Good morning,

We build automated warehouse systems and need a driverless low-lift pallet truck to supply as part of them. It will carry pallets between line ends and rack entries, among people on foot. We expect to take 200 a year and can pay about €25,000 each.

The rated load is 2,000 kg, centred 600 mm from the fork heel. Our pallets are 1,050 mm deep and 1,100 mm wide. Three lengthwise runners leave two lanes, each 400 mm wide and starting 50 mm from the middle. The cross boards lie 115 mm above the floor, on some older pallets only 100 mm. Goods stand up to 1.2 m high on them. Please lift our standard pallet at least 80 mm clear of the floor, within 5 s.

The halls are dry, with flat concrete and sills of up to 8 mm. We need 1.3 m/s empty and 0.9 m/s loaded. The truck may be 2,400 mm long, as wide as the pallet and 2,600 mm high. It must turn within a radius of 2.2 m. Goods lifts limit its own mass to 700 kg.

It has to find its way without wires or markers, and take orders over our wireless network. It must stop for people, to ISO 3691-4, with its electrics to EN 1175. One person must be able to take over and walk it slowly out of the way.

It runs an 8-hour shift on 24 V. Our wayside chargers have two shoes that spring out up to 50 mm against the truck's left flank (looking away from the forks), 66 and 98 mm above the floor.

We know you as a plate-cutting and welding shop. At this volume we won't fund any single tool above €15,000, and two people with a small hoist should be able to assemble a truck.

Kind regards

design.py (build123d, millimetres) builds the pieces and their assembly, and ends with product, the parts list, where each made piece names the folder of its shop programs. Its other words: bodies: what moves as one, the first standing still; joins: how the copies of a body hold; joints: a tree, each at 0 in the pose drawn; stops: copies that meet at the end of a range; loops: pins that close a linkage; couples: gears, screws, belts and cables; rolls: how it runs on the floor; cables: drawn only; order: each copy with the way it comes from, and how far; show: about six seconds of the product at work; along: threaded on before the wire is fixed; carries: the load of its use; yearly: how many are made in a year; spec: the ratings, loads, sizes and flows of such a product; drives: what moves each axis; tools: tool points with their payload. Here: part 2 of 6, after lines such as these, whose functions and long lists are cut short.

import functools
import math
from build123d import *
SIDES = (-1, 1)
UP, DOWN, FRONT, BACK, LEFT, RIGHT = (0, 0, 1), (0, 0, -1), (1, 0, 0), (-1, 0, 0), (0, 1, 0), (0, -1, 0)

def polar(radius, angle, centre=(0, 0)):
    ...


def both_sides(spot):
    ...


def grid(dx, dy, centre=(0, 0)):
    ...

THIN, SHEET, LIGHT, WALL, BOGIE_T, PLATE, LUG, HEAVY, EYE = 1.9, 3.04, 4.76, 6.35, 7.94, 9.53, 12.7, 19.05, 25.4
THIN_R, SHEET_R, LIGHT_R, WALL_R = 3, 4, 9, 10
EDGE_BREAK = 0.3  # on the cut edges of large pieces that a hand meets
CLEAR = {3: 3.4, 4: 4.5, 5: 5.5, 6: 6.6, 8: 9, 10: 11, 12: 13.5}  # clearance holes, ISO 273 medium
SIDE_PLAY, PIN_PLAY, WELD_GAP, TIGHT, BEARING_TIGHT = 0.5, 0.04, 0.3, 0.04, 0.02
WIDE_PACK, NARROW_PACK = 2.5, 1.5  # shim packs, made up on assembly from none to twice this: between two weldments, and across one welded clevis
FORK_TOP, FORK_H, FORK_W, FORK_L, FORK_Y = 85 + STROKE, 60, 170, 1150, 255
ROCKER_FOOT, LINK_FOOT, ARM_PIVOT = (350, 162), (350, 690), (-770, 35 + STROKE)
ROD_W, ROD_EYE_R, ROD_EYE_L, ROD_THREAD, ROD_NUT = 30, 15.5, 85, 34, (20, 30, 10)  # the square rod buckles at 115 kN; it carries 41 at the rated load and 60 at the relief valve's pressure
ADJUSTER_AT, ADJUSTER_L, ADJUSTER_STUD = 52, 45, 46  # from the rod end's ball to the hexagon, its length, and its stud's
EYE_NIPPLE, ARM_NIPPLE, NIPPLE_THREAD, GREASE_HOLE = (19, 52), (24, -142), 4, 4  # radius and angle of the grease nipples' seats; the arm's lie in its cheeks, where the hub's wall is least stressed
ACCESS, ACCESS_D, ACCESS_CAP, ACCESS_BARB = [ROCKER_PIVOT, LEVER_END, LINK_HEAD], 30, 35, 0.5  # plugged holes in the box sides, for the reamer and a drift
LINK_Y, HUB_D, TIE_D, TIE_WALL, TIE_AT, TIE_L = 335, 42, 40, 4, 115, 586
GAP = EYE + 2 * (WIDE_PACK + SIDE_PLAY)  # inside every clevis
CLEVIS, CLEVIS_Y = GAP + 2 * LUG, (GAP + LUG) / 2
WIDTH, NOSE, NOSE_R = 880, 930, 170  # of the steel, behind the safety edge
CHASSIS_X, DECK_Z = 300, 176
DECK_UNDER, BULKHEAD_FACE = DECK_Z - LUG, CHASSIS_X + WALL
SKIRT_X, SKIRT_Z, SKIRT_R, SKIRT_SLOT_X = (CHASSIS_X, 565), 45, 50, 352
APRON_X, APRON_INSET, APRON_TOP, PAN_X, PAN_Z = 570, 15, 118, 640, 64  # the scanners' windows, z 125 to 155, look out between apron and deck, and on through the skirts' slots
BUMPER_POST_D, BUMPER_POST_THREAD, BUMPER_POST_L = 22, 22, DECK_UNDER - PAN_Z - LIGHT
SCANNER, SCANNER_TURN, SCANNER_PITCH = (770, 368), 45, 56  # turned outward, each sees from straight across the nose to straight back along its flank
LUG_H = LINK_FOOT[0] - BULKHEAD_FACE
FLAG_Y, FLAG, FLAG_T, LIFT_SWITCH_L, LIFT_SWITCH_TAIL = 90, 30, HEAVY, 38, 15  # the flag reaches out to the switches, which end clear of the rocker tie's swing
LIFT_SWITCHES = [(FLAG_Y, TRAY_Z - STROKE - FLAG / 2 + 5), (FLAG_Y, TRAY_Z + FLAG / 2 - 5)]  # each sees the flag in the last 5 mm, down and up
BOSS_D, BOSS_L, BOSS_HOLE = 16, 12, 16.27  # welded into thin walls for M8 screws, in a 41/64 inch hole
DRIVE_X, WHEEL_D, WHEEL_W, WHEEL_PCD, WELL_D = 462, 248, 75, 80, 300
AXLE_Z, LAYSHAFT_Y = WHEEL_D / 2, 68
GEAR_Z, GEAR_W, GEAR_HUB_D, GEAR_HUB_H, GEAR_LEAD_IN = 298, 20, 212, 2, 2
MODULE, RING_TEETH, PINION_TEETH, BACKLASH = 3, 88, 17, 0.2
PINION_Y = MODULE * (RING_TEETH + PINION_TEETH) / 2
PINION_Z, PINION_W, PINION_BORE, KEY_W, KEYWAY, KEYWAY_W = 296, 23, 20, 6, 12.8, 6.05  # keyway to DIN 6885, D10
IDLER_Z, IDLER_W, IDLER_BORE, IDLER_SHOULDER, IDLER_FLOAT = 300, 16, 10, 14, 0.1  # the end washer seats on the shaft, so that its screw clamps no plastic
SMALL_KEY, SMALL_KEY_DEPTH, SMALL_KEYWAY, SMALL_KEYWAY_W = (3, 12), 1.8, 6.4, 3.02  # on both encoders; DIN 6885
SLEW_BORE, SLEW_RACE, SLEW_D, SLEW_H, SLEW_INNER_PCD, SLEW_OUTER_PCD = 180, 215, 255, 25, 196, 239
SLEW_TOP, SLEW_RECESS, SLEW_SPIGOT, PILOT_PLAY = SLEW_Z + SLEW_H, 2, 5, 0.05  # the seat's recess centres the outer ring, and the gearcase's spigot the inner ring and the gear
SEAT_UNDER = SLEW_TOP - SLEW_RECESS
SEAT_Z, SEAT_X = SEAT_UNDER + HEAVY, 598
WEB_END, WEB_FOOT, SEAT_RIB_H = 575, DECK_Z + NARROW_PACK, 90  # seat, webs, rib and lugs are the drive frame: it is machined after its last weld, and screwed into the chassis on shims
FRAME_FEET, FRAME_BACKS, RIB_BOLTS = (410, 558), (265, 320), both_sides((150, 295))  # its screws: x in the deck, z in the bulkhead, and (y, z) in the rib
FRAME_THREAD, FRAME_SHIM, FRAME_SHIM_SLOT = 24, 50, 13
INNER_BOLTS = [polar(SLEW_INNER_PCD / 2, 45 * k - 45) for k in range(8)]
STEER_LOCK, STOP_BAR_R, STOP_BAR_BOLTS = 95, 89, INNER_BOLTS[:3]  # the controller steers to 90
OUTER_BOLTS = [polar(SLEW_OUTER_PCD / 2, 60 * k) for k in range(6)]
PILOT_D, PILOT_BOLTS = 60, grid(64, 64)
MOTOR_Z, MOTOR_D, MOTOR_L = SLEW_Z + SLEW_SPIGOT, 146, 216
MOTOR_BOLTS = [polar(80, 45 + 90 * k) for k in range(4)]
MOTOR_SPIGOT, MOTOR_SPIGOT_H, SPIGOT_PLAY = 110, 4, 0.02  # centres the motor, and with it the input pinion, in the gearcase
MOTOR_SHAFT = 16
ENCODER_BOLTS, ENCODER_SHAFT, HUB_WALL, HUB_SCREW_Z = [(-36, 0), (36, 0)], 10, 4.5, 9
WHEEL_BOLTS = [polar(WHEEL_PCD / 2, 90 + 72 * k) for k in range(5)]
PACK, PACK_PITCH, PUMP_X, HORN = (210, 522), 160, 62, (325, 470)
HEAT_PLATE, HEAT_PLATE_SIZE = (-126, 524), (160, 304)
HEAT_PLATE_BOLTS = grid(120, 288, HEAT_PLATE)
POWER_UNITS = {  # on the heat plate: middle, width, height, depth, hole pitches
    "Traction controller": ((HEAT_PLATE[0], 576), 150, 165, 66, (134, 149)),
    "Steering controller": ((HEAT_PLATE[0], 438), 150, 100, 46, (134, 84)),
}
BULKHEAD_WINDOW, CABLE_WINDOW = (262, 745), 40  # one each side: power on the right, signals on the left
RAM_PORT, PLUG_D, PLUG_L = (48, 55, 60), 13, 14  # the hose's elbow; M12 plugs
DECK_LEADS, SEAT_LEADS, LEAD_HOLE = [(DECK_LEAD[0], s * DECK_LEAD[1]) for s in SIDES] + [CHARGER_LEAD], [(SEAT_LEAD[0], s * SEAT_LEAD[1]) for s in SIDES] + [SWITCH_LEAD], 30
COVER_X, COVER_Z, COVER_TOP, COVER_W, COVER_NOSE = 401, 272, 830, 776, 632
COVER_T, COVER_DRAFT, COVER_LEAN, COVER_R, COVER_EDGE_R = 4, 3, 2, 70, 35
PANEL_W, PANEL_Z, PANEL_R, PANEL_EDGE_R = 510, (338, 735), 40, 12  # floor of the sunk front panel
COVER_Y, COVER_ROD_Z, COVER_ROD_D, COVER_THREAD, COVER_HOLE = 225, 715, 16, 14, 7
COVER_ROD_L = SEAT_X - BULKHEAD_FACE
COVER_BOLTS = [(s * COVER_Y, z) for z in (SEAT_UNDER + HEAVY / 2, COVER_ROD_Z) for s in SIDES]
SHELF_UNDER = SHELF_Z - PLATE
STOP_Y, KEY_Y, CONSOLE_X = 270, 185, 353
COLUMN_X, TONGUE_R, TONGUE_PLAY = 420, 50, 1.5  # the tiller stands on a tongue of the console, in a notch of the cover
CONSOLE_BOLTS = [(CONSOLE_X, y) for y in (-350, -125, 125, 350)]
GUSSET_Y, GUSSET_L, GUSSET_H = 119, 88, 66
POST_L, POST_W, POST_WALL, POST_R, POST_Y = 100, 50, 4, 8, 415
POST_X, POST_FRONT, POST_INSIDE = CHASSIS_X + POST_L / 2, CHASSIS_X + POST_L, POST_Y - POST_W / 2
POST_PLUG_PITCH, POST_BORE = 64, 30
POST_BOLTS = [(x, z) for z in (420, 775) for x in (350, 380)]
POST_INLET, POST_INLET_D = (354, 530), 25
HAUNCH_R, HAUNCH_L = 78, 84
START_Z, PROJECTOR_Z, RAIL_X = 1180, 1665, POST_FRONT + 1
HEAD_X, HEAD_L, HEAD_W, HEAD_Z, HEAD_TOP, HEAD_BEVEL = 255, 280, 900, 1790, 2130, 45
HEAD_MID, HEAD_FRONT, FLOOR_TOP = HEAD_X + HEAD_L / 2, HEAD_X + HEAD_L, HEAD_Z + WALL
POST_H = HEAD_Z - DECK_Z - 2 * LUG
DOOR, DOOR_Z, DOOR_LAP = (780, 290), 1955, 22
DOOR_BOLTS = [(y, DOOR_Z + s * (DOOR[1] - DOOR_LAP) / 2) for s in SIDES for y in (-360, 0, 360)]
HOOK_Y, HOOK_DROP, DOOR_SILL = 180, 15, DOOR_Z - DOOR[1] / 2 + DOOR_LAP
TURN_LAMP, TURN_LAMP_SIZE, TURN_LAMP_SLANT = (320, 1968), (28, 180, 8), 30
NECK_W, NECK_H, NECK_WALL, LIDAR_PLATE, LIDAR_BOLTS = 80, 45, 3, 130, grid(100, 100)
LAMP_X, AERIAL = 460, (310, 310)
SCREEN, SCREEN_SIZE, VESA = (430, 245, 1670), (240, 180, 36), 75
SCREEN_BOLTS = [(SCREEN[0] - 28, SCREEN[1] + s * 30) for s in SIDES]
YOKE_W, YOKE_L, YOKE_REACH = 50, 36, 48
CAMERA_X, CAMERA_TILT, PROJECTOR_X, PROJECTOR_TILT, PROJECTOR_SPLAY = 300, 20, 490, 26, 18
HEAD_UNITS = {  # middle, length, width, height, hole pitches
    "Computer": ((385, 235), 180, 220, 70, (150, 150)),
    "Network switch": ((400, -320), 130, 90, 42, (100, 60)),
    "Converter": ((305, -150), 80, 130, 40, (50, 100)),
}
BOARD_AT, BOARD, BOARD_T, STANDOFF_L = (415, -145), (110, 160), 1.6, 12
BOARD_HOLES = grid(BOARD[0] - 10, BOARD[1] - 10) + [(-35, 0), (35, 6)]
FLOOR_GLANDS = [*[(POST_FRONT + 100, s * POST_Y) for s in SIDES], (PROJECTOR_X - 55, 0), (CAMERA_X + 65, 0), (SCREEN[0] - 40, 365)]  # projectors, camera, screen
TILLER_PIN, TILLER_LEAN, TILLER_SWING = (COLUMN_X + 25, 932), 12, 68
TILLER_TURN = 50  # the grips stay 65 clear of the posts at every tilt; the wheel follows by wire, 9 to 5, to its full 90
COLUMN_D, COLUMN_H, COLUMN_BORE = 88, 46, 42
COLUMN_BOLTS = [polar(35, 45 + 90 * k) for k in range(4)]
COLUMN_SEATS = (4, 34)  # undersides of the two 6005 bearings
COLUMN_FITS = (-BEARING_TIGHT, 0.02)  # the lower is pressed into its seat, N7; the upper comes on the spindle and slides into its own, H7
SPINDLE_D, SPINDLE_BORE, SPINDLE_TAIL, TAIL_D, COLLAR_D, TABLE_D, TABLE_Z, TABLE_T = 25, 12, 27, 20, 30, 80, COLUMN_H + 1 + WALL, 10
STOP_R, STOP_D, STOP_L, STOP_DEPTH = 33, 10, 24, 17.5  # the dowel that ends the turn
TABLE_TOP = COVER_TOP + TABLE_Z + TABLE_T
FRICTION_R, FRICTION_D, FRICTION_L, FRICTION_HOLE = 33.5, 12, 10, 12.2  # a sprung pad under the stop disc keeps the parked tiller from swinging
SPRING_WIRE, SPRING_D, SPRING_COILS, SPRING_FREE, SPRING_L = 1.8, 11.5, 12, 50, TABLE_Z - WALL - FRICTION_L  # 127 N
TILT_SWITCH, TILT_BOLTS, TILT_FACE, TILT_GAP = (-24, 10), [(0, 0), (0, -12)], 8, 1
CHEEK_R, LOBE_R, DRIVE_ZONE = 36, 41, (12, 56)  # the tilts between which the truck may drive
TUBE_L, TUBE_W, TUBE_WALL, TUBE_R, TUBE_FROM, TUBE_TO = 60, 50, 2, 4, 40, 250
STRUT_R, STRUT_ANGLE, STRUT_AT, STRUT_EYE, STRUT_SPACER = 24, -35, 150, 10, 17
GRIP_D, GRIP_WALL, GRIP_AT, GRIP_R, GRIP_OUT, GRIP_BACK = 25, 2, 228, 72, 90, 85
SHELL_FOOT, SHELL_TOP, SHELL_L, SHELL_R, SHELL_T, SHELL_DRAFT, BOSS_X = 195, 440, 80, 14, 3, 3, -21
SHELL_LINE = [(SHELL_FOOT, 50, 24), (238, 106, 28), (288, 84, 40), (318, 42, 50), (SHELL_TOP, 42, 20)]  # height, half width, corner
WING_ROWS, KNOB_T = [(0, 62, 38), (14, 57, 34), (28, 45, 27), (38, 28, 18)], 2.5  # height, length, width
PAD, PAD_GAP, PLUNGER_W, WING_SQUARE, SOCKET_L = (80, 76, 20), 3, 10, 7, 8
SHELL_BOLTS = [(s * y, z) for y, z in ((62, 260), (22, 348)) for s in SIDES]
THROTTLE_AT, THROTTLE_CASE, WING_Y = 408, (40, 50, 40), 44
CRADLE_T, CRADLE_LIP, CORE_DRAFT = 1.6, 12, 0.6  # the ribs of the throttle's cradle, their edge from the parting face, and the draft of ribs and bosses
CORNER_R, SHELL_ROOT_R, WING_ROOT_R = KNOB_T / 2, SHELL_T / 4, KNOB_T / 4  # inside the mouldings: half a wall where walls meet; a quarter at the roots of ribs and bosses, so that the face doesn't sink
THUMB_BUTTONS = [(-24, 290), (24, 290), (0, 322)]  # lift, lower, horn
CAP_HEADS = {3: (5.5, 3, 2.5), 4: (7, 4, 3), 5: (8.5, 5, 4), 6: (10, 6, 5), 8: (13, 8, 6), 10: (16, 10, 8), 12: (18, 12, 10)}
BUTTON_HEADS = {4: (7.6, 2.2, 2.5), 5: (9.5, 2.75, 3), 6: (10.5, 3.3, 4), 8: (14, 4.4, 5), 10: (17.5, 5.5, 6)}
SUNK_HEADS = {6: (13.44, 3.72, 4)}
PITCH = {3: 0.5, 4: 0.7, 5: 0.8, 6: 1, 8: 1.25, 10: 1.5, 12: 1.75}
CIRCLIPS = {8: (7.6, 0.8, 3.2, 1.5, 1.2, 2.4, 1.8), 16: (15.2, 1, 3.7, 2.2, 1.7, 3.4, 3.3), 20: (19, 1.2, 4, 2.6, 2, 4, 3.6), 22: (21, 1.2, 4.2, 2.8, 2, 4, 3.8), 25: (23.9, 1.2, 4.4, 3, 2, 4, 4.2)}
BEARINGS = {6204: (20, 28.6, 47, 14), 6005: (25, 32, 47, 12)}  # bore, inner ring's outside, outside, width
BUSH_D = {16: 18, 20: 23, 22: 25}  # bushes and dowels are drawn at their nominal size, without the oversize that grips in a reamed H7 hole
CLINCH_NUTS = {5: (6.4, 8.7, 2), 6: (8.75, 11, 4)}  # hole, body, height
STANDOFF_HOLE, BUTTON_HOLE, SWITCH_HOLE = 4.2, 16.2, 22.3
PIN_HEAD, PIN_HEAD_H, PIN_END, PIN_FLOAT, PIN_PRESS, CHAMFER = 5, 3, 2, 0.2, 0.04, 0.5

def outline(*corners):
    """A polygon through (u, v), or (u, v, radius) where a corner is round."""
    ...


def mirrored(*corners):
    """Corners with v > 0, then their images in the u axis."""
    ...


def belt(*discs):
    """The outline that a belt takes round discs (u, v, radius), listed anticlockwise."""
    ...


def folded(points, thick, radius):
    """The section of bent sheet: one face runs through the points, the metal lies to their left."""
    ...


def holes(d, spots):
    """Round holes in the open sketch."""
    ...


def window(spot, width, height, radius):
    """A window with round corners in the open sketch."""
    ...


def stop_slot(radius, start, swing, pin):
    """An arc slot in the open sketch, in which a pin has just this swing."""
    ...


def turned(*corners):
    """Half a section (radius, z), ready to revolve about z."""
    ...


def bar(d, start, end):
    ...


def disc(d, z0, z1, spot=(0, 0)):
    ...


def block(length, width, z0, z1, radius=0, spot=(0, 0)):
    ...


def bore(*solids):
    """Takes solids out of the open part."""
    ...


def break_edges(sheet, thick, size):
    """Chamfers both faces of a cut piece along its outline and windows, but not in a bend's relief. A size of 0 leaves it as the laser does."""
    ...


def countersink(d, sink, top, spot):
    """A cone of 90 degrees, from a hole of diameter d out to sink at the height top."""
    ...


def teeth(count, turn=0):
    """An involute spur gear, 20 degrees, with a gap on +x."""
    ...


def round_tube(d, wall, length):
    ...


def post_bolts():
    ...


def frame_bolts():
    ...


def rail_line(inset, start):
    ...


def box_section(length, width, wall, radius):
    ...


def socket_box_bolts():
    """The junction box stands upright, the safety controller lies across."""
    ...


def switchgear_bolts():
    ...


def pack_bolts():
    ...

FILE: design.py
def make_bulkhead(edge=EDGE_BREAK):
    """A channel between the posts, which carries the hydraulics and the power electrics."""
    with BuildPart() as bulkhead:
        extrude(Plane.XY.offset(DECK_Z) * folded(mirrored((POST_FRONT - 4, POST_INSIDE), (CHASSIS_X, POST_INSIDE)), WALL, WALL_R), SHELF_UNDER - DECK_Z, UP)
        with BuildSketch(Plane.YZ.offset(CHASSIS_X)):
            with Locations((0, 601)):
                RectangleRounded(80, 412, 12)  # cylinder and its bracket, with a finger's room above
            with Locations(*[(s * FORK_Y, DECK_Z) for s in SIDES]):
                RectangleRounded(CLEVIS + 16, 84, 8)
            with Locations(*[(s * LINK_Y, LINK_FOOT[1]) for s in SIDES]):
                RectangleRounded(GAP, 74, 3)
            for d, spots in ((5, socket_box_bolts() + switchgear_bolts()), (6, HEAT_PLATE_BOLTS + [HORN]), (BOSS_HOLE, pack_bolts()), (12, LIFT_SWITCHES), (CLEAR[12], frame_bolts()),
                             (CABLE_WINDOW, both_sides(BULKHEAD_WINDOW))):
                with Locations(*spots):
                    Circle(d / 2)
        extrude(amount=WALL, mode=Mode.SUBTRACT)
        with BuildSketch(Plane.XZ):
            with Locations(*POST_BOLTS):
                Circle(CLEAR[8] / 2)
            with Locations(POST_INLET):
                Circle(POST_INLET_D / 2)
            with Locations(LINK_FOOT):  # the reamer's way to the lugs
                Circle(ACCESS_D / 2)
        extrude(amount=POST_INSIDE, both=True, mode=Mode.SUBTRACT)
        break_edges(bulkhead, WALL, edge)
    return bulkhead.part


def web_blank():
    """Carries the drive seat, and hangs through the deck as the rocker's foot."""
    x, z = ROCKER_FOOT
    with BuildPart() as web:
        with BuildSketch(Plane.XZ):
            add(outline((BULKHEAD_FACE, SEAT_UNDER), (BULKHEAD_FACE, z + 70), (x - 26, z + 40, 30), (x - 26, z - 26, 25), (x + 26, z - 26, 25), (x + 26, WEB_FOOT), (WEB_END, WEB_FOOT), (WEB_END, SEAT_UNDER)))
            holes(BUSH_D[20], [ROCKER_FOOT])
            window((440, 262), 150, 84, 30)
        extrude(amount=EYE / 2, both=True)
    return web.part


def web_threads():
    """Mouth and way in of the M12 holes in a web's edges."""
    return [((x, 0, WEB_FOOT), UP) for x in FRAME_FEET] + [((BULKHEAD_FACE, 0, z), FRONT) for z in FRAME_BACKS]


def make_web():
    with BuildPart() as web:
        add(web_blank())
        for mouth, way in web_threads():
            bore(bar(12, mouth, Vector(mouth) + Vector(way) * FRAME_THREAD), bar(10.3, mouth, Vector(mouth) + Vector(way) * (FRAME_THREAD + 1.5 * PITCH[12])))
    return web.part


def make_seat_rib():
    """Stands under the seat's back edge, and takes the cylinder's thrust out to the webs."""
    half = FORK_Y - EYE / 2
    with BuildPart() as rib:
        with BuildSketch(Plane.YZ):
            add(outline((-half, SEAT_UNDER - SEAT_RIB_H), (half, SEAT_UNDER - SEAT_RIB_H), (half, SEAT_UNDER), (-half, SEAT_UNDER)))
            window((FLAG_Y, SEAT_UNDER), 36, 2 * (SEAT_UNDER - LIFT_SWITCHES[1][1] + 18), 16)  # for the upper lift switch and its nut
            holes(12, RIB_BOLTS)
        extrude(amount=LUG)
    return rib.part


def drive_seat_blank(pilot):
    """Origin: the steering axis."""
    half, back, nose = FORK_Y + EYE / 2 + 10, BULKHEAD_FACE - DRIVE_X, SEAT_X - DRIVE_X
    with BuildPart() as seat:
        with BuildSketch():
            add(outline(*mirrored((back, half), (nose, half, 36))))
            holes(SLEW_RACE + 2, [(0, 0)])
            holes(CLEAR[8], OUTER_BOLTS)
            holes(pilot, [(0, s * PINION_Y) for s in SIDES])
            holes(6, [(x, y + s * PINION_Y) for x, y in PILOT_BOLTS for s in SIDES])
            holes(LEAD_HOLE, [(x - DRIVE_X, y) for x, y in SEAT_LEADS])
        extrude(amount=HEAVY)
    return seat.part


def make_drive_seat():
    """The slewing ring's recess and the two pilot bores fix the gears' centre distance."""
    nose = SEAT_X - DRIVE_X
    with BuildPart() as seat:
        add(drive_seat_blank(PILOT_D + PILOT_PLAY))
        bore(disc(SLEW_D + PILOT_PLAY, 0, SLEW_RECESS))
        for s in SIDES:
            bore(bar(6, (nose, s * COVER_Y, HEAVY / 2), (nose - COVER_THREAD, s * COVER_Y, HEAVY / 2)), bar(5, (nose, s * COVER_Y, HEAVY / 2), (nose - COVER_THREAD - 1.5, s * COVER_Y, HEAVY / 2)))
    return seat.part


def make_lug():
    """Half a clevis, for the upper links and the cylinder's foot. Origin: the pin; it stands on z = -LUG_H."""
    with BuildPart() as lug:
        with BuildSketch(Plane.XZ):
            add(outline((-25, -LUG_H), (25, -LUG_H), (25, 25, 24), (-25, 25, 24)))
            holes(20, [(0, 0)])
        extrude(amount=LUG / 2, both=True)
    return lug.part


def tongue(radius):
    return belt((CONSOLE_X, 0, radius), (COLUMN_X, 0, radius))


def console_outline():
    return outline(*mirrored((CHASSIS_X, POST_INSIDE - SIDE_PLAY, 3), (POST_FRONT, POST_INSIDE - SIDE_PLAY, 3))) + tongue(TONGUE_R)


def column_bolts():
    return [(COLUMN_X + x, y) for x, y in COLUMN_BOLTS]


def switch_spots():
    return [(CONSOLE_X, y) for y in (-STOP_Y, STOP_Y, KEY_Y)]


def make_shelf():
    with BuildPart() as shelf:
        with BuildSketch():
            add(console_outline())
            holes(38, [(COLUMN_X, 0)])
            holes(50, switch_spots())
            holes(6, CONSOLE_BOLTS + column_bolts())
            holes(4, [(COLUMN_X, s * 34) for s in SIDES])
        extrude(amount=PLATE)
    return shelf.part


def make_shelf_gusset():
    with BuildPart() as gusset:
        extrude(Plane.XZ * outline((0, 0), (0, -GUSSET_H), (12, -GUSSET_H), (GUSSET_L, -12), (GUSSET_L, 0)), WALL / 2, both=True)
    return gusset.part


def make_console(edge=EDGE_BREAK):
    with BuildPart() as console:
        with BuildSketch():
            add(console_outline())
            holes(38, [(COLUMN_X, 0)])
            holes(SWITCH_HOLE, switch_spots())
            holes(CLEAR[6], CONSOLE_BOLTS + column_bolts())
        extrude(amount=SHEET)
        break_edges(console, SHEET, edge)
    return console.part


def make_cover_rod():
    with BuildPart() as rod:
        add(disc(COVER_ROD_D, 0, COVER_ROD_L))
        bore(disc(6, COVER_ROD_L - COVER_THREAD, COVER_ROD_L), disc(5, COVER_ROD_L - COVER_THREAD - 1.5, COVER_ROD_L))
    return rod.part


def make_apron(edge=EDGE_BREAK):
    with BuildPart() as apron:
        extrude(Plane.XY.offset(SKIRT_Z) * folded(rail_line(APRON_INSET, APRON_X), SHEET, NOSE_R - APRON_INSET - SHEET), APRON_TOP - SKIRT_Z, UP)
        break_edges(apron, SHEET, edge)
    return apron.part


def scanner_bolts():
    return [polar(SCANNER_PITCH / math.sqrt(2), s * SCANNER_TURN + 45 + 90 * k, (SCANNER[0], s * SCANNER[1])) for s in SIDES for k in range(4)]


def make_bumper_pan(edge=EDGE_BREAK):
    inset = APRON_INSET + SHEET
    with BuildPart() as pan:
        with BuildSketch():
            add(outline(*mirrored((PAN_X, WIDTH / 2 - inset), (NOSE - inset, WIDTH / 2 - inset, NOSE_R - inset))))
            holes(CLEAR[5], scanner_bolts())
        extrude(amount=LIGHT)
        break_edges(pan, LIGHT, edge)
    return pan.part


def make_bumper_post():
    """Screwed from above: undone, the bumper sinks to the floor and slides out with its scanners."""
    floor = BUMPER_POST_L - BUMPER_POST_THREAD
    with BuildPart() as post:
        add(disc(BUMPER_POST_D, 0, BUMPER_POST_L))
        bore(disc(10, floor, BUMPER_POST_L), disc(8.5, floor - 2.25, BUMPER_POST_L))
    return post.part


def unit_bolts(middle, *sizes):
    return grid(*sizes[-1], middle)


def make_heat_plate():
    with BuildPart() as plate:
        with BuildSketch(Plane.YZ):
            with Locations(HEAT_PLATE):
                RectangleRounded(*HEAT_PLATE_SIZE, 6)
            holes(CLEAR[6], HEAT_PLATE_BOLTS)
            holes(5, [spot for unit in POWER_UNITS.values() for spot in unit_bolts(*unit)])
        extrude(amount=PLATE)
    return plate.part


# ---------------------------------------------------------------- drive cover

def cover_body(inset, past):
    """The cover's shape, inset from its outside, running past its open back and bottom. Origin: the middle of its lower back edge."""
    length, height, draft, lean = COVER_NOSE - COVER_X, COVER_TOP - COVER_Z, math.radians(COVER_DRAFT), math.radians(COVER_LEAN)
    half = lambda x: COVER_W / 2 - x * math.tan(draft) - inset / math.cos(draft)
    top = lambda x: height - x * math.tan(draft) - inset / math.cos(draft)
    nose = lambda z: length - z * math.tan(lean) - inset / math.cos(lean)
    grow = inset * math.tan(math.radians(22.5))
    floor = SEAT_X + COVER_T - COVER_X - inset
    with BuildPart() as body:
        extrude(Plane.XY.offset(-past) * outline(*mirrored((-past, half(-past)), (2 * length, half(2 * length)))), height + 2 * past, UP)
        split(bisect_by=Plane(origin=(0, 0, top(0)), z_dir=(math.sin(draft), 0, math.cos(draft))), keep=Keep.BOTTOM)
        split(bisect_by=Plane(origin=(nose(0), 0, 0), z_dir=(math.cos(lean), 0, math.sin(lean))), keep=Keep.BOTTOM)
        fillet(body.faces().sort_by(Axis.X)[-1].edges().filter_by(lambda e: abs(e.center().Y) > 1), COVER_R - inset)
        fillet(body.faces().sort_by(Axis.Z)[-1].edges().filter_by(lambda e: e.center().X > 0), COVER_EDGE_R - inset)
        sections = [Plane.YZ.offset(floor + rise) * Pos(0, sum(PANEL_Z) / 2 - COVER_Z) * block(PANEL_W + 2 * (grow + rise), PANEL_Z[1] - PANEL_Z[0] + 2 * (grow + rise), -1, 0, PANEL_R + grow + rise).faces().sort_by(Axis.Z)[-1]
                    for rise in (0, 36)]
        loft(sections, ruled=True, mode=Mode.SUBTRACT)
        level = lambda x: [f for f in body.faces().filter_by(GeomType.PLANE) if abs(f.normal_at().Z - x) < 1e-6 and f.normal_at().X > 0.9][0]
        fillet(level(math.sin(lean)).inner_wires()[0].edges(), PANEL_EDGE_R - inset)
        fillet(level(0).edges(), PANEL_EDGE_R - COVER_T + inset)
    return body.part


def make_cover():
    with BuildPart() as cover:
        add(cover_body(0, 0))
        bore(cover_body(COVER_T, 10))
        extrude(Pos(-COVER_X, 0, COVER_TOP - COVER_Z) * tongue(TONGUE_R + TONGUE_PLAY), 5 * COVER_T, DOWN, mode=Mode.SUBTRACT)
        bore(*[bar(COVER_HOLE, (SEAT_X - COVER_X - 1, y, z - COVER_Z), (SEAT_X - COVER_X + COVER_T + 1, y, z - COVER_Z)) for y, z in COVER_BOLTS])
    return cover.part


# ---------------------------------------------------------------- steering gears

def make_ring_gear():
    with BuildPart() as gear:
        extrude(teeth(RING_TEETH), GEAR_W, UP)
        add(disc(GEAR_HUB_D, GEAR_W, GEAR_W + GEAR_HUB_H))
        bore(disc(SLEW_BORE, 0, GEAR_W + GEAR_HUB_H), *[disc(CLEAR[8], 0, GEAR_W + GEAR_HUB_H, spot) for spot in INNER_BOLTS])
        chamfer(gear.faces().sort_by(Axis.Z)[0].inner_wires().sort_by(SortBy.LENGTH)[-1].edges(), GEAR_LEAD_IN)
    return gear.part


def make_steering_stop():
    """An arc on the slewing ring's inner ring. At full lock one of its ends lies flat on a lug of the cylinder's foot."""
    apex, reach = (CLEVIS / 2 / math.sin(math.radians(STEER_LOCK)), 0), SLEW_RACE
    with BuildPart() as stop:
        with BuildSketch():
            Circle(SLEW_RACE / 2)
            Circle(STOP_BAR_R, mode=Mode.SUBTRACT)
            add(outline(apex, polar(reach, STEER_LOCK - 180, apex), (reach, 0), polar(reach, 180 - STEER_LOCK, apex)), mode=Mode.INTERSECT)
            holes(CLEAR[8], STOP_BAR_BOLTS)
        extrude(amount=EYE)
    return stop.part


def make_steering_pinion():
    with BuildPart() as pinion:
        with BuildSketch():
            add(teeth(PINION_TEETH))
            holes(PINION_BORE, [(0, 0)])
            window((KEYWAY / 2, 0), KEYWAY, KEYWAY_W, 0)
        extrude(amount=PINION_W)
    return pinion.part


def make_encoder_pinion():
    with BuildPart() as pinion:
        with BuildSketch():
            add(teeth(PINION_TEETH))
            holes(IDLER_BORE, [(0, 0)])
            window((SMALL_KEYWAY / 2, 0), SMALL_KEYWAY, SMALL_KEYWAY_W, 0)
        extrude(amount=IDLER_W)
    return pinion.part


# ---------------------------------------------------------------- portal and head

def post_holes(side):
    """Diameter, mouth and way in of the holes in a post. side: -1 for the one that has the start button."""
    foot = DECK_Z + LUG
    flank = [(d, (x - POST_X, -side * POST_W / 2, z - foot), (0, side, 0)) for d, spots in ((BOSS_HOLE, POST_BOLTS), (POST_INLET_D, [POST_INLET])) for x, z in spots]
    return flank + [(d, (POST_L / 2, 0, z - foot), BACK) for d, z in [(BOSS_HOLE, PROJECTOR_Z)] + [(16, START_Z)] * (side < 0)]


def post(side):
    """Origin: the middle of its lower end."""
    with BuildPart() as tube:
        extrude(box_section(POST_L, POST_W, POST_WALL, POST_R), POST_H)
        bore(*[bar(d, mouth, Vector(mouth) + Vector(way) * 2 * POST_WALL) for d, mouth, way in post_holes(side)])
    return tube.part


def make_right_post():
    return post(-1)


def make_left_post():
    return post(1)


def make_post_plug():
    with BuildPart() as plug:
        with BuildSketch():
            RectangleRounded(POST_L, POST_W, POST_R)
            holes(POST_BORE, [(0, 0)])
            holes(12, [(s * POST_PLUG_PITCH / 2, 0) for s in SIDES])
        extrude(amount=LUG)
    return plug.part


def make_haunch():
    """Braces a post on the deck, and rounds off the cover's lower corner."""
    foot, shoulder = DECK_Z + SIDE_PLAY, COVER_Z + 2
    with BuildPart() as haunch:
        with BuildSketch(Plane.XZ):
            add(outline((0, foot), (HAUNCH_L + 30, foot), (HAUNCH_L, shoulder), (3, shoulder, HAUNCH_R), (3, shoulder + HAUNCH_L), (0, shoulder + HAUNCH_L)))
        extrude(amount=WALL / 2, both=True)
    return haunch.part


def head_line(inset):
    """The hood's section, from one lower edge over the roof to the other."""
    half, top, bevel = HEAD_W / 2 - inset, HEAD_TOP - inset, HEAD_BEVEL - inset * (2 - math.sqrt(2))
    return [(half, HEAD_Z), (half, top - bevel), (half - bevel, top), (bevel - half, top), (-half, top - bevel), (-half, HEAD_Z)]


def lamp_seat(s):
    return Plane(origin=(LAMP_X, s * (HEAD_W - HEAD_BEVEL) / 2, HEAD_TOP - HEAD_BEVEL / 2), x_dir=FRONT, z_dir=(0, s, 1))


def make_hood(edge=EDGE_BREAK):
    with BuildPart() as hood:
        extrude(Plane.YZ.offset(HEAD_X) * folded(head_line(0), THIN, THIN_R), HEAD_L, FRONT)
        bore(disc(40, HEAD_TOP - THIN, HEAD_TOP, (HEAD_MID, 0)), *[disc(10.2, HEAD_TOP - THIN, HEAD_TOP, (AERIAL[0], s * AERIAL[1])) for s in SIDES])
        bore(*[lamp_seat(s) * disc(SWITCH_HOLE, -THIN - 1, 1) for s in SIDES])
        break_edges(hood, THIN, edge)
    return hood.part


def head_end():
    corners = head_line(THIN)
    return outline(corners[0], *[(*c, THIN_R) for c in corners[1:-1]], corners[-1])


def make_head_back(edge=EDGE_BREAK):
    with BuildPart() as back:
        extrude(Plane.YZ * head_end(), THIN, FRONT)
        break_edges(back, THIN, edge)
    return back.part


def make_head_frame(edge=EDGE_BREAK):
    with BuildPart() as frame:
        with BuildSketch(Plane.YZ):
            add(head_end())
            window((0, DOOR_Z), DOOR[0] - 2 * DOOR_LAP, DOOR[1] - 2 * DOOR_LAP, 10)
            holes(CLINCH_NUTS[5][0], DOOR_BOLTS)
        extrude(amount=THIN)
        break_edges(frame, THIN, edge)
    return frame.part


def make_head_door(edge=EDGE_BREAK):
    with BuildPart() as door:
        with BuildSketch(Plane.YZ):
            with Locations((0, DOOR_Z)):
                RectangleRounded(*DOOR, 12)
            holes(CLEAR[5], DOOR_BOLTS)
            holes(BUTTON_HOLE, both_sides(TURN_LAMP))
        extrude(amount=THIN)
        break_edges(door, THIN, edge)
    return door.part


def make_door_hook():
    """Hangs the door on the frame's sill while its screws are out. Origin: on the sill, at the door's inner face."""
    slot = THIN + SIDE_PLAY
    with BuildPart() as hook:
        extrude(Plane.XZ * outline((0, 0), (0, 25), (-12, 25, 8), (-12, -HOOK_DROP, 3), (-slot - 2, -HOOK_DROP), (-slot, 4 - HOOK_DROP), (-slot, 0)), THIN / 2, both=True)
    return hook.part


def board_bolts():
    return [(BOARD_AT[0] + x, BOARD_AT[1] + y) for x, y in BOARD_HOLES]


def make_head_floor(edge=EDGE_BREAK):
    with BuildPart() as floor:
        with BuildSketch():
            with Locations((HEAD_MID, 0)):
                Rectangle(HEAD_L - 2 * THIN, HEAD_W - 2 * THIN)
            holes(CLEAR[12], post_bolts())
            holes(POST_BORE, [(POST_X, s * POST_Y) for s in SIDES])
            holes(CLEAR[5], [spot for unit in HEAD_UNITS.values() for spot in unit_bolts(*unit)])
            holes(STANDOFF_HOLE, board_bolts())
            holes(BOSS_HOLE, [(CAMERA_X, 0), (PROJECTOR_X, 0)])
            holes(5, SCREEN_BOLTS)
            holes(16, FLOOR_GLANDS)  # M16 x 1.5
            for k in range(5):  # vents
                window((HEAD_MID, 42 + 16 * k), 160, 8, 3.5)
        extrude(amount=WALL)
        break_edges(floor, WALL, edge)
    return floor.part


def make_lidar_neck():
    with BuildPart() as neck:
        extrude(box_section(NECK_W, NECK_W, NECK_WALL, 2 * NECK_WALL), NECK_H)
    return neck.part


def make_lidar_plate():
    with BuildPart() as plate:
        with BuildSketch():
            RectangleRounded(LIDAR_PLATE, LIDAR_PLATE, 10)
            holes(40, [(0, 0)])
            holes(6, LIDAR_BOLTS)
        extrude(amount=WALL)
    return plate.part


def make_yoke():
    """Holds a projector or the camera at any tilt. Origin: the middle of its foot."""
    half, end = YOKE_W / 2 + SHEET, YOKE_REACH + 12
    with BuildPart() as yoke:
        extrude(Plane.YZ * folded([(-half, end), (-half, 0), (half, 0), (half, end)], SHEET, SHEET_R), YOKE_L / 2, both=True)
        fillet(yoke.edges().filter_by(Axis.Y).group_by(Axis.Z)[-1], 12)
        bore(disc(CLEAR[8], 0, SHEET), bar(CLEAR[6], (0, -half, YOKE_REACH), (0, half, YOKE_REACH)))
    return yoke.part


def make_screen_bracket():
    """VESA 75 for the screen. Origin: the middle of the screen's back."""
    top = HEAD_Z - SCREEN[2]
    with BuildPart() as bracket:
        extrude(Plane.XZ * folded([(0, -50), (0, top), (-42, top)], SHEET, SHEET_R), 50, both=True)
        fillet(bracket.edges().filter_by(Axis.X).group_by(Axis.Z)[0], 8)
        bore(*[bar(CLEAR[4], (-SHEET, y, z), (0, y, z)) for y, z in grid(VESA, VESA)], *[disc(CLEAR[5], top - SHEET, top, (x - SCREEN[0], y - SCREEN[1])) for x, y in SCREEN_BOLTS])
    return bracket.part


def make_board():
    with BuildPart() as board:
        with BuildSketch():
            Rectangle(*BOARD)
            holes(3.2, BOARD_HOLES)
        extrude(amount=BOARD_T)
    return board.part

# ---------------------------------------------------------------- tiller

def make_column():
    """The spindle's bearing housing. A dowel in its top runs in the stop disc's slot."""
    (lower, upper), (low, high), width = [(BEARINGS[6005][2] + fit) / 2 for fit in COLUMN_FITS], COLUMN_SEATS, BEARINGS[6005][3]
    r, floor = COLUMN_D / 2, COLUMN_H - STOP_DEPTH
    with BuildPart() as column:
        revolve(turned((lower + CHAMFER, 0), (r, 0), (r, COLUMN_H - CHAMFER), (r - CHAMFER, COLUMN_H), (upper + CHAMFER, COLUMN_H),
                       (upper, COLUMN_H - CHAMFER), (upper, high), (COLUMN_BORE / 2, high), (COLUMN_BORE / 2, low + width), (lower, low + width), (lower, CHAMFER)), Axis.Z)
        bore(*[disc(CLEAR[6], 0, COLUMN_H, spot) for spot in COLUMN_BOLTS])
        bore(*[countersink(CLEAR[6], SUNK_HEADS[6][0], COLUMN_H, spot) for spot in COLUMN_BOLTS])
        bore(disc(STOP_D, floor, COLUMN_H, (-STOP_R, 0)), Solid.make_cone(STOP_D / 2 - 0.1, 0, 0.3 * STOP_D, Plane(origin=(-STOP_R, 0, floor), z_dir=DOWN)))
        bore(disc(FRICTION_HOLE, 0, COLUMN_H, (FRICTION_R, 0)))
    return column.part


def make_friction_pad():
    return make_stud(FRICTION_D, 0, FRICTION_L)


def make_friction_spring():
    return round_tube(SPRING_D, SPRING_WIRE, SPRING_L)


def make_stop_disc():
    """Welded under the spindle's table, which closes its slot against fingers."""
    with BuildPart() as plate:
        with BuildSketch():
            Circle(COLUMN_D / 2)
            holes(COLLAR_D + WELD_GAP, [(0, 0)])
            stop_slot(STOP_R, 180 - TILLER_TURN, 2 * TILLER_TURN, STOP_D)
        extrude(amount=WALL)
    return plate.part


def tilt_bolts():
    return [(TILT_SWITCH[0] + x, TILT_SWITCH[1] + y) for x, y in TILT_BOLTS]


def spindle_groove():
    top = COLUMN_SEATS[0] - 0.05
    return top - CIRCLIPS[SPINDLE_D][1] - 0.1, top


def make_spindle():
    r, groove, (low, high), table, top = SPINDLE_D / 2, CIRCLIPS[SPINDLE_D][0] / 2, spindle_groove(), TABLE_D / 2, TABLE_Z + TABLE_T
    with BuildPart() as spindle:
        revolve(turned((SPINDLE_BORE / 2, -SPINDLE_TAIL), (TAIL_D / 2 - CHAMFER, -SPINDLE_TAIL), (TAIL_D / 2, CHAMFER - SPINDLE_TAIL), (TAIL_D / 2, -2), (r - CHAMFER, -2), (r, CHAMFER - 2), (r, low), (groove, low), (groove, high), (r, high), (r, COLUMN_H),
                       (COLLAR_D / 2, COLUMN_H), (COLLAR_D / 2, TABLE_Z), (table - CHAMFER, TABLE_Z), (table, TABLE_Z + CHAMFER), (table, top - CHAMFER), (table - CHAMFER, top), (SPINDLE_BORE / 2, top)), Axis.Z)
        bore(*[disc(4, TABLE_Z, top, spot) for spot in tilt_bolts()])
    return spindle.part


def make_tiller_lug():
    """Origin: the tiller's pin."""
    strut, foot = polar(STRUT_R, STRUT_ANGLE), TABLE_TOP - TILLER_PIN[1]
    with BuildPart() as lug:
        with BuildSketch(Plane.XZ):
            add(outline((-36, foot), (6, foot), (strut[0] + 14, strut[1] - 8, 10), (16, 20, 18), (-18, 20, 18)))
            holes(BUSH_D[16], [(0, 0)])
            holes(8, [strut])
        extrude(amount=HEAVY / 2, both=True)
    return lug.part


def make_tiller_cheek():
    """The stop pin runs in its slot; its lobe passes the tilt switch, which brakes the truck above and below the drive zone."""
    first, last = (180 + TILLER_LEAN + tilt for tilt in DRIVE_ZONE)
    with BuildPart() as cheek:
        with BuildSketch(Plane.XZ):
            add(belt((0, 0, CHEEK_R), (0, 75, 20)))
            with BuildLine():
                CenterArc((0, 0), LOBE_R, first, last - first)
                Polyline(polar(LOBE_R, last), polar(30, last + 4), polar(30, first - 4), polar(LOBE_R, first))
            make_face()
            holes(16, [(0, 0)])
            stop_slot(STRUT_R, STRUT_ANGLE + TILLER_LEAN, TILLER_SWING, 8)
        extrude(amount=WALL / 2, both=True)
    return cheek.part


def make_tiller_arm():
    with BuildPart() as arm:
        extrude(Plane.XY.offset(TUBE_FROM) * box_section(TUBE_L, TUBE_W, TUBE_WALL, TUBE_R), TUBE_TO - TUBE_FROM)
        bore(bar(8, (0, -TUBE_W, STRUT_AT), (0, TUBE_W, STRUT_AT)))
    return arm.part


def make_grip():
    """Origin: where it leaves the arm, along +y."""
    with BuildPart() as grip:
        with BuildLine(Plane.YZ):
            Line((0, 0), (GRIP_OUT, 0))
            CenterArc((GRIP_OUT, GRIP_R), GRIP_R, -90, 180)
            Line((GRIP_OUT, 2 * GRIP_R), (GRIP_OUT - GRIP_BACK, 2 * GRIP_R))
        with BuildSketch(Plane.XZ):
            Circle(GRIP_D / 2)
            Circle(GRIP_D / 2 - GRIP_WALL, mode=Mode.SUBTRACT)
        sweep()
    return grip.part


def head_body(side, inset=0):
    """Half the tiller's head as a solid, from the parting face x = 0 toward one side."""
    with BuildPart() as body:
        with BuildSketch(Plane(origin=(0, 0, 0), x_dir=UP, z_dir=(side, 0, 0))):
            add(outline(*mirrored(*SHELL_LINE)))
            if inset:
                offset(amount=-inset)
        extrude(amount=SHELL_L / 2 - inset, taper=SHELL_DRAFT)
        fillet(body.faces().sort_by(Axis.X)[-1 if side > 0 else 0].edges(), SHELL_R - inset)
    return body.part


def drafted(d, y, z, x0, x1):
    """A boss or core pin along x, d across at its tip x1."""
    length = abs(x1 - x0)
    return Solid.make_cone(d / 2 + length * math.tan(math.radians(CORE_DRAFT)), d / 2, length, Plane(origin=(x0, y, z), z_dir=(x1 - x0, 0, 0)))


def screw_wells():
    return [drafted(8.6, y, z, SHELL_L / 2, BOSS_X + SHELL_T) for y, z in SHELL_BOLTS]


def cradle_plane(side, x):
    """Across the throttle unit, looking toward the parting face."""
    return Plane(origin=(side * x, 0, THROTTLE_AT), x_dir=UP, z_dir=(-side, 0, 0))


def cradle_pocket(side):
    """The room inside the throttle's cradle: three cells between two cross ribs, on which the unit lies."""
    depth, width, height = THROTTLE_CASE
    floor = SHELL_L / 2 - SHELL_T
    flare = 2 * floor * math.tan(math.radians(CORE_DRAFT))
    with BuildPart() as pocket:
        with BuildSketch(cradle_plane(side, 0)):
            Rectangle(height + flare, width + flare)
        extrude(amount=-floor, taper=CORE_DRAFT)
        for s in SIDES:
            with BuildSketch(cradle_plane(side, floor)):
                with Locations((0, s * width / 5)):
                    Rectangle(height + 2, CRADLE_T)
            extrude(amount=floor - depth / 2 - 0.2, taper=CORE_DRAFT, mode=Mode.SUBTRACT)
        fillet(pocket.edges().filter_by(lambda e: abs(e.center().X) > depth / 2 + 1 or 1 < abs(e.center().X) < depth / 2), SHELL_ROOT_R)
    return pocket.part


def shell(side):
    """It closes round arm, grips and throttle."""
    inner, (_, width, height) = side * (SHELL_L / 2 - SHELL_T + 0.5), THROTTLE_CASE
    with BuildPart() as half:
        add(head_body(side))
        bore(head_body(side, SHELL_T))
        with BuildSketch(cradle_plane(side, abs(inner))):
            RectangleRounded(height + 2 * CRADLE_T, width + 2 * CRADLE_T, CRADLE_T + SHELL_ROOT_R)
        extrude(amount=abs(inner) - CRADLE_LIP, taper=CORE_DRAFT)
        fillet(half.edges(Select.NEW), SHELL_ROOT_R)
        add([drafted(12.6 if side > 0 else 8.4, y, z, inner, BOSS_X) for y, z in SHELL_BOLTS])
        fillet(half.edges(Select.NEW), SHELL_ROOT_R)
        bore(cradle_pocket(side))
        with BuildSketch(Plane.XY.offset(SHELL_FOOT - 1)):
            add(outline(*mirrored((0, TUBE_W / 2 + 0.6), (side * (TUBE_L / 2 + 0.2), TUBE_W / 2 + 0.2, TUBE_R))))
        extrude(amount=SHELL_R + 4, mode=Mode.SUBTRACT)
        bore(*[bar(d, (0, -120, z), (0, 120, z)) for d, z in ((GRIP_D + 0.4, GRIP_AT), (GRIP_D + 0.4, GRIP_AT + 2 * GRIP_R), (10, THROTTLE_AT))], disc(PLUNGER_W + 5, THROTTLE_AT, SHELL_TOP + 1))
        if side > 0:
            bore(*screw_wells(), *[bar(CLEAR[4], (BOSS_X, y, z), (0, y, z)) for y, z in SHELL_BOLTS])
        else:
            bore(*[bar(3.4, (BOSS_X, y, z), (inner, y, z)) for y, z in SHELL_BOLTS], *[bar(BUTTON_HOLE, (inner + 2, y, z), (-SHELL_L, y, z)) for y, z in THUMB_BUTTONS])
    return half.part


def make_lower_shell():
    return shell(1)


def make_upper_shell():
    return shell(-1)


def wing_body(inset=0):
    with BuildPart() as body:
        for z, length, width in WING_ROWS:
            with BuildSketch(Plane.XY.offset(z * (1 - inset / WING_ROWS[-1][0]))):
                Ellipse(length / 2 - inset * (1 - z / 100), width / 2 - inset * (1 - z / 100))
        loft()
    return body.part


def make_wing():
    """One side of the butterfly throttle, screwed onto a square shaft along z."""
    top = WING_ROWS[-1][0] - KNOB_T
    with BuildPart() as wing:
        add(wing_body())
        bore(wing_body(KNOB_T))
        fillet(wing.faces().filter_by(Plane.XY).sort_by(Axis.Z)[1].edges(), CORNER_R)
        with BuildSketch():
            RectangleRounded(WING_SQUARE + 3, WING_SQUARE + 3, 2 * CORNER_R)
        extrude(amount=top, taper=-CORE_DRAFT)
        fillet(wing.faces().filter_by(Plane.XY).group_by(Axis.Z)[1][0].inner_wires()[0].edges(), WING_ROOT_R)
        with BuildSketch():
            RectangleRounded(WING_SQUARE + 0.35, WING_SQUARE + 0.35, CORNER_R)
        extrude(amount=top, taper=CORE_DRAFT, mode=Mode.SUBTRACT)
        fillet(wing.faces().sort_by_distance((0, 0, top))[0].edges(), WING_ROOT_R)
        bore(disc(CLEAR[4], top, top + KNOB_T))
    return wing.part


def pad_body(inset=0):
    length, width, height = PAD
    with BuildPart() as body:
        with BuildSketch():
            RectangleRounded(length - 2 * inset, width - 2 * inset, 20 - inset)
        extrude(amount=height - inset, taper=8)
        fillet(body.faces().sort_by(Axis.Z)[-1].edges(), 14 - inset)
    return body.part


def make_belly_pad():
    top = PAD[2] - KNOB_T
    with BuildPart() as pad:
        add(pad_body())
        bore(pad_body(KNOB_T))
        with BuildSketch(Plane.XY.offset(top - SOCKET_L)):
            RectangleRounded(PLUNGER_W + 3.6, PLUNGER_W + 3.6, 1.5)
        extrude(amount=SOCKET_L, taper=-0.6)
        with BuildSketch(Plane.XY.offset(top - SOCKET_L)):
            Rectangle(PLUNGER_W + 0.35, PLUNGER_W + 0.35)
        extrude(amount=SOCKET_L, taper=0.6, mode=Mode.SUBTRACT)
        bore(disc(CLEAR[4], top, top + KNOB_T))
    return pad.part


# ---------------------------------------------------------------- standard parts

def socket(key, z0, z1):
    return Solid.extrude(Face(Wire.make_polygon([(*polar(key / math.sqrt(3), 60 * k), z0) for k in range(6)])), (0, 0, z1 - z0))


@functools.cache
def make_screw(name):
    """ISO 4762 cap screws, ISO 7380 button heads and ISO 10642 countersunk screws, by their name."""
    standard, size = name.split(" M")
    d, length = map(int, size.split("x"))
    head, height, key = {"ISO4762": CAP_HEADS, "ISO7380": BUTTON_HEADS, "ISO10642": SUNK_HEADS}[standard][d]
    crown = {"ISO4762": [(d / 2, 0), (head / 2, 0), (head / 2, 0.9 * height), (head / 2 - 0.1 * height, height)],
             "ISO7380": [(d / 2, 0), (head / 2, 0), (head / 2, 0.15 * height), (0.43 * head, 0.5 * height), (0.62 * key, height)], "ISO10642": [(d / 2, -height), (head / 2, 0)]}[standard]
    top = crown[-1][1]
    with BuildPart() as screw:
        revolve(turned((0, -length), (d / 2, -length), *crown, (0, top)), Axis.Z)
        bore(socket(key, top - 0.55 * height, top))
    return screw.part


def make_tapping_screw():
    with BuildPart() as screw:
        revolve(turned((0, -19), (0.4, -19), (2.1, -15.6), (2.1, 0), (4, 0), (4, 2), (2.7, 3.4), (0, 3.4)), Axis.Z)
    return screw.part


def make_ring(d, bore_d, height):
    """Washers, shims, standoffs and wrapped bushes."""
    return round_tube(d, (d - bore_d) / 2, height)


def make_frame_shim():
    """Its slot opens toward +x."""
    with BuildPart() as shim:
        with BuildSketch():
            RectangleRounded(FRAME_SHIM, FRAME_SHIM, 5)
            with Locations((FRAME_SHIM / 2, 0)):
                SlotCenterToCenter(FRAME_SHIM, FRAME_SHIM_SLOT, mode=Mode.SUBTRACT)
        extrude(amount=NARROW_PACK)
    return shim.part


def make_stud(d, z0, z1):
    """Dowels and set screws."""
    with BuildPart() as stud:
        add(disc(d, z0, z1))
    return stud.part


def make_nut(d, flats, height):
    with BuildPart() as nut:
        add(socket(flats, 0, height))
        bore(disc(d, 0, height))
    return nut.part


def make_clinch_nut(d):
    hole, body, height = CLINCH_NUTS[d]
    with BuildPart() as nut:
        revolve(turned((d / 2, -0.9), (hole / 2, -0.9), (hole / 2, 0), (body / 2, 0), (body / 2, height), (d / 2, height)), Axis.Z)
    return nut.part


@functools.cache
def make_circlip(d):
    groove, thick, lug, back, eye, wide, gap = CIRCLIPS[d]
    inner, ear = groove / 2, (gap + wide) / 2
    with BuildPart() as clip:
        with BuildSketch() as flat:
            with Locations((0, 0.2 * back)):
                Circle(inner + 0.8 * back)
            with Locations(*[(s * ear, -0.6 * inner) for s in SIDES]):
                Rectangle(wide, inner + lug, align=(Align.CENTER, Align.MAX))
            Circle(inner + lug, mode=Mode.INTERSECT)
            Circle(inner, mode=Mode.SUBTRACT)
            Rectangle(gap, inner + 2 * lug, align=(Align.CENTER, Align.MAX), mode=Mode.SUBTRACT)
            fillet(flat.vertices(), 0.15 * back)
            holes(eye, [(s * ear, -math.sqrt((inner + lug - eye) ** 2 - ear**2)) for s in SIDES])
        extrude(amount=thick)
    return clip.part


def plug(point, way):
    """A keyed M12 socket with its plug screwed on."""
    return bar(PLUG_D, point, Vector(*point) + Vector(*way) * PLUG_L)


def make_grommet(hole, grip):
    """Its groove takes a wall from z = 0 to grip."""
    r, lip = hole / 2, 2
    with BuildPart() as grommet:
        revolve(turned((r - 2.5, -lip, 1), (r + lip, -lip, 1.5), (r + lip, 0), (r, 0), (r, grip), (r + lip, grip), (r + lip, grip + lip, 1.5), (r - 2.5, grip + lip, 1)), Axis.Z)
    return grommet.part


def make_tie_plug():
    r = (TIE_D - 2 * TIE_WALL + TIGHT) / 2
    with BuildPart() as plug:
        revolve(turned((0, 3), (TIE_D / 2, 3, 2), (TIE_D / 2, 0), (r, 0), (r, -11), (r - 1, -12), (r - 2, -12), (r - 2, 0), (0, 0)), Axis.Z)
    return plug.part


def make_access_plug():
    r, behind = ACCESS_D / 2 - 0.05, -WALL - 0.1
    with BuildPart() as plug:
        revolve(turned((0, 2), (ACCESS_CAP / 2, 2, 1), (ACCESS_CAP / 2, 0), (r, 0), (r, behind), (r + ACCESS_BARB, behind - ACCESS_BARB / 2), (r - 0.6, behind - 3), (r - 1.2, behind - 3), (r - 1.2, 0), (0, 0)), Axis.Z)
    return plug.part


def make_grease_nipple():
    with BuildPart() as nipple:
        add([socket(7, 0, 3), disc(6, -NIPPLE_THREAD, 0)])
        bore(disc(2, -NIPPLE_THREAD, 3), countersink(2, 6, 3, (0, 0)))
    return nipple.part


def make_greased_bush(d, length):
    """Its grease hole lies along +z, its bore along x."""
    with BuildPart() as bush:
        add(bar(BUSH_D[d], (-length / 2, 0, 0), (length / 2, 0, 0)))
        bore(bar(d, (-length, 0, 0), (length, 0, 0)), disc(GREASE_HOLE, 0, BUSH_D[d]))
    return bush.part


def make_gland():
    with BuildPart() as gland:
        add(socket(19, 0, 4))
        revolve(turned((0, -8), (8, -8), (8, 4), (10, 4), (10, 20, 4), (0, 20)), Axis.Z)
        bore(disc(7, -8, 20))
    return gland.part


def make_inner_ring(number):
    d, race, _, width = BEARINGS[number]
    return make_ring(race, d, width)


def make_outer_ring(number):
    _, race, d, width = BEARINGS[number]
    return make_ring(d, race + 0.1, width)


def make_key(width=KEY_W, length=20):
    with BuildPart() as key:
        with BuildSketch(Plane.YZ):
            SlotOverall(length, width, rotation=90)
        extrude(amount=width)
    return key.part


def key_seat(z):
    return Pos(PINION_BORE / 2 - 3.5, 0, z)


def small_key_seat(z):
    return Pos(ENCODER_SHAFT / 2 - SMALL_KEY_DEPTH, 0, z)


def make_rod_end():
    """The ball's bore runs along y, the M20 x 1.5 stud along -z, the grease nipple along +x."""
    with BuildPart() as body:
        add(bar(50, (0, -9, 0), (0, 9, 0)))
        fillet(body.edges().filter_by(GeomType.CIRCLE), 2.5)
        revolve(turned((0, -21), (11.5, -21), (11, -26.5), (10, -31), (10, -76.5), (9, -78), (0, -78)), Axis.Z)
        add([bar(8, (22, 0, 0), (27, 0, 0)), bar(6, (27, 0, 0), (32, 0, 0))])
        Sphere(17.5, rotation=(90, 0, 0), mode=Mode.SUBTRACT)
        bore(bar(2, (0, 0, 0), (32, 0, 0)))
    return body.part


def make_adjuster():
    """Left-hand thread for the rod end, right-hand stud for the rod: a turn moves the rod 3 mm, with every pin in place."""
    d, flats, _ = ROD_NUT
    with BuildPart() as adjuster:
        add([socket(flats, -ADJUSTER_L, 0), disc(d, -ADJUSTER_L - ADJUSTER_STUD, -ADJUSTER_L)])
        bore(disc(d, -ROD_THREAD, 0))
    return adjuster.part


def make_rod_end_ball():
    with BuildPart() as ball:
        Sphere(17.47, rotation=(90, 0, 0))
        Box(36, 25, 36, mode=Mode.INTERSECT)
        bore(bar(20, (0, -13, 0), (0, 13, 0)))
    return ball.part


# ---------------------------------------------------------------- drive unit: origin on the floor, on the steering axis

def axle(d, y0, y1):
    return bar(d, (0, y0, AXLE_Z), (0, y1, AXLE_Z))


def make_gearcase():
    with BuildPart() as case:
        add([axle(144, 42, 106), axle(88, -2, 42), disc(50, AXLE_Z + 40, 252, (0, LAYSHAFT_Y)), disc(220, GEAR_Z - 12, GEAR_Z), disc(SLEW_BORE - PILOT_PLAY, GEAR_Z, MOTOR_Z)])
        extrude(Plane.XY.offset(252) * belt((0, 0, 50), (0, LAYSHAFT_Y, 61)), GEAR_Z - 264, UP)
        extrude(Plane.XZ.offset(-52) * outline((-62, AXLE_Z + 30), (62, AXLE_Z + 30), (48, 252), (-48, 252)), 14, (0, 1, 0))  # rib
        bore(axle(128, 54, 98), axle(72, 8, 26), axle(72, 36, 54), axle(62, -2, 36), disc(112, 256, 280, (0, LAYSHAFT_Y)), disc(36, 256, 280), disc(26.1, 280, MOTOR_Z), disc(20.1, AXLE_Z + 50, 256, (0, LAYSHAFT_Y)))
        bore(disc(MOTOR_SPIGOT, MOTOR_Z - MOTOR_SPIGOT_H - 1, MOTOR_Z))
        bore(disc(26, AXLE_Z + 40, AXLE_Z + 66, (0, LAYSHAFT_Y)), *[disc(8, GEAR_Z - 16, GEAR_Z, spot) for spot in INNER_BOLTS], *[disc(6, MOTOR_Z - 14, MOTOR_Z, spot) for spot in MOTOR_BOLTS])
    return case.part


def make_input_pinion():
    """It comes loose with the gearbox, and is pressed onto the motor's shaft."""
    with BuildPart() as pinion:
        add(disc(26, 258, MOTOR_Z - 2))
        bore(disc(MOTOR_SHAFT - TIGHT, MOTOR_Z - 30, MOTOR_Z))
    return pinion.part


def make_layshaft():
    """The helical wheel and the spiral bevel pinion, as their pitch surfaces."""
    with BuildPart() as shaft:
        revolve(turned((0, AXLE_Z + 42), (7, AXLE_Z + 42), (9.7, AXLE_Z + 60), (10, AXLE_Z + 60), (10, 258), (54.5, 258), (54.5, 278), (0, 278)), Axis.Z)
    return shaft.part


def make_wheel_shaft():
    """Hub, shaft and bevel wheel along +z, from the middle of the wheel."""
    with BuildPart() as shaft:
        revolve(turned((0, -28), (24.95, -28), (24.95, -18), (52, -18), (52, -4), (22.5, -4), (22.5, 8), (17.5, 8), (17.5, 54), (26, 54), (26, 80), (42, 80), (42, LAYSHAFT_Y + 7.6), (60, LAYSHAFT_Y + 10.3), (60, 92), (0, 92)), Axis.Z)
        bore(*[disc(12, -18, -4, spot) for spot in WHEEL_BOLTS])
    return shaft.part


def make_taper_cup():
    with BuildPart() as cup:
        revolve(turned((36, 0), (36, 15), (32.6, 15), (29.1, 0)), Axis.Z)
    return cup.part


def make_taper_cone():
    with BuildPart() as cone:
        revolve(turned((17.5, 1), (29.28, 1), (32.55, 15), (26, 18), (17.5, 18)), Axis.Z)
    return cone.part


def make_drive_rim():
    with BuildPart() as rim:
        revolve(turned((25, -30), (88, -30), (92, -WHEEL_W / 2), (100, -WHEEL_W / 2), (100, WHEEL_W / 2), (93, WHEEL_W / 2), (90, -18, 6), (25, -18)), Axis.Z)
        bore(*[disc(CLEAR[12], -30, -18, spot) for spot in WHEEL_BOLTS])
    return rim.part


def make_tyre(d, rim, width):
    with BuildPart() as tyre:
        revolve(turned((rim / 2, -width / 2), (d / 2, -width / 2, 4), (d / 2, width / 2, 4), (rim / 2, width / 2)), Axis.Z)
    return tyre.part
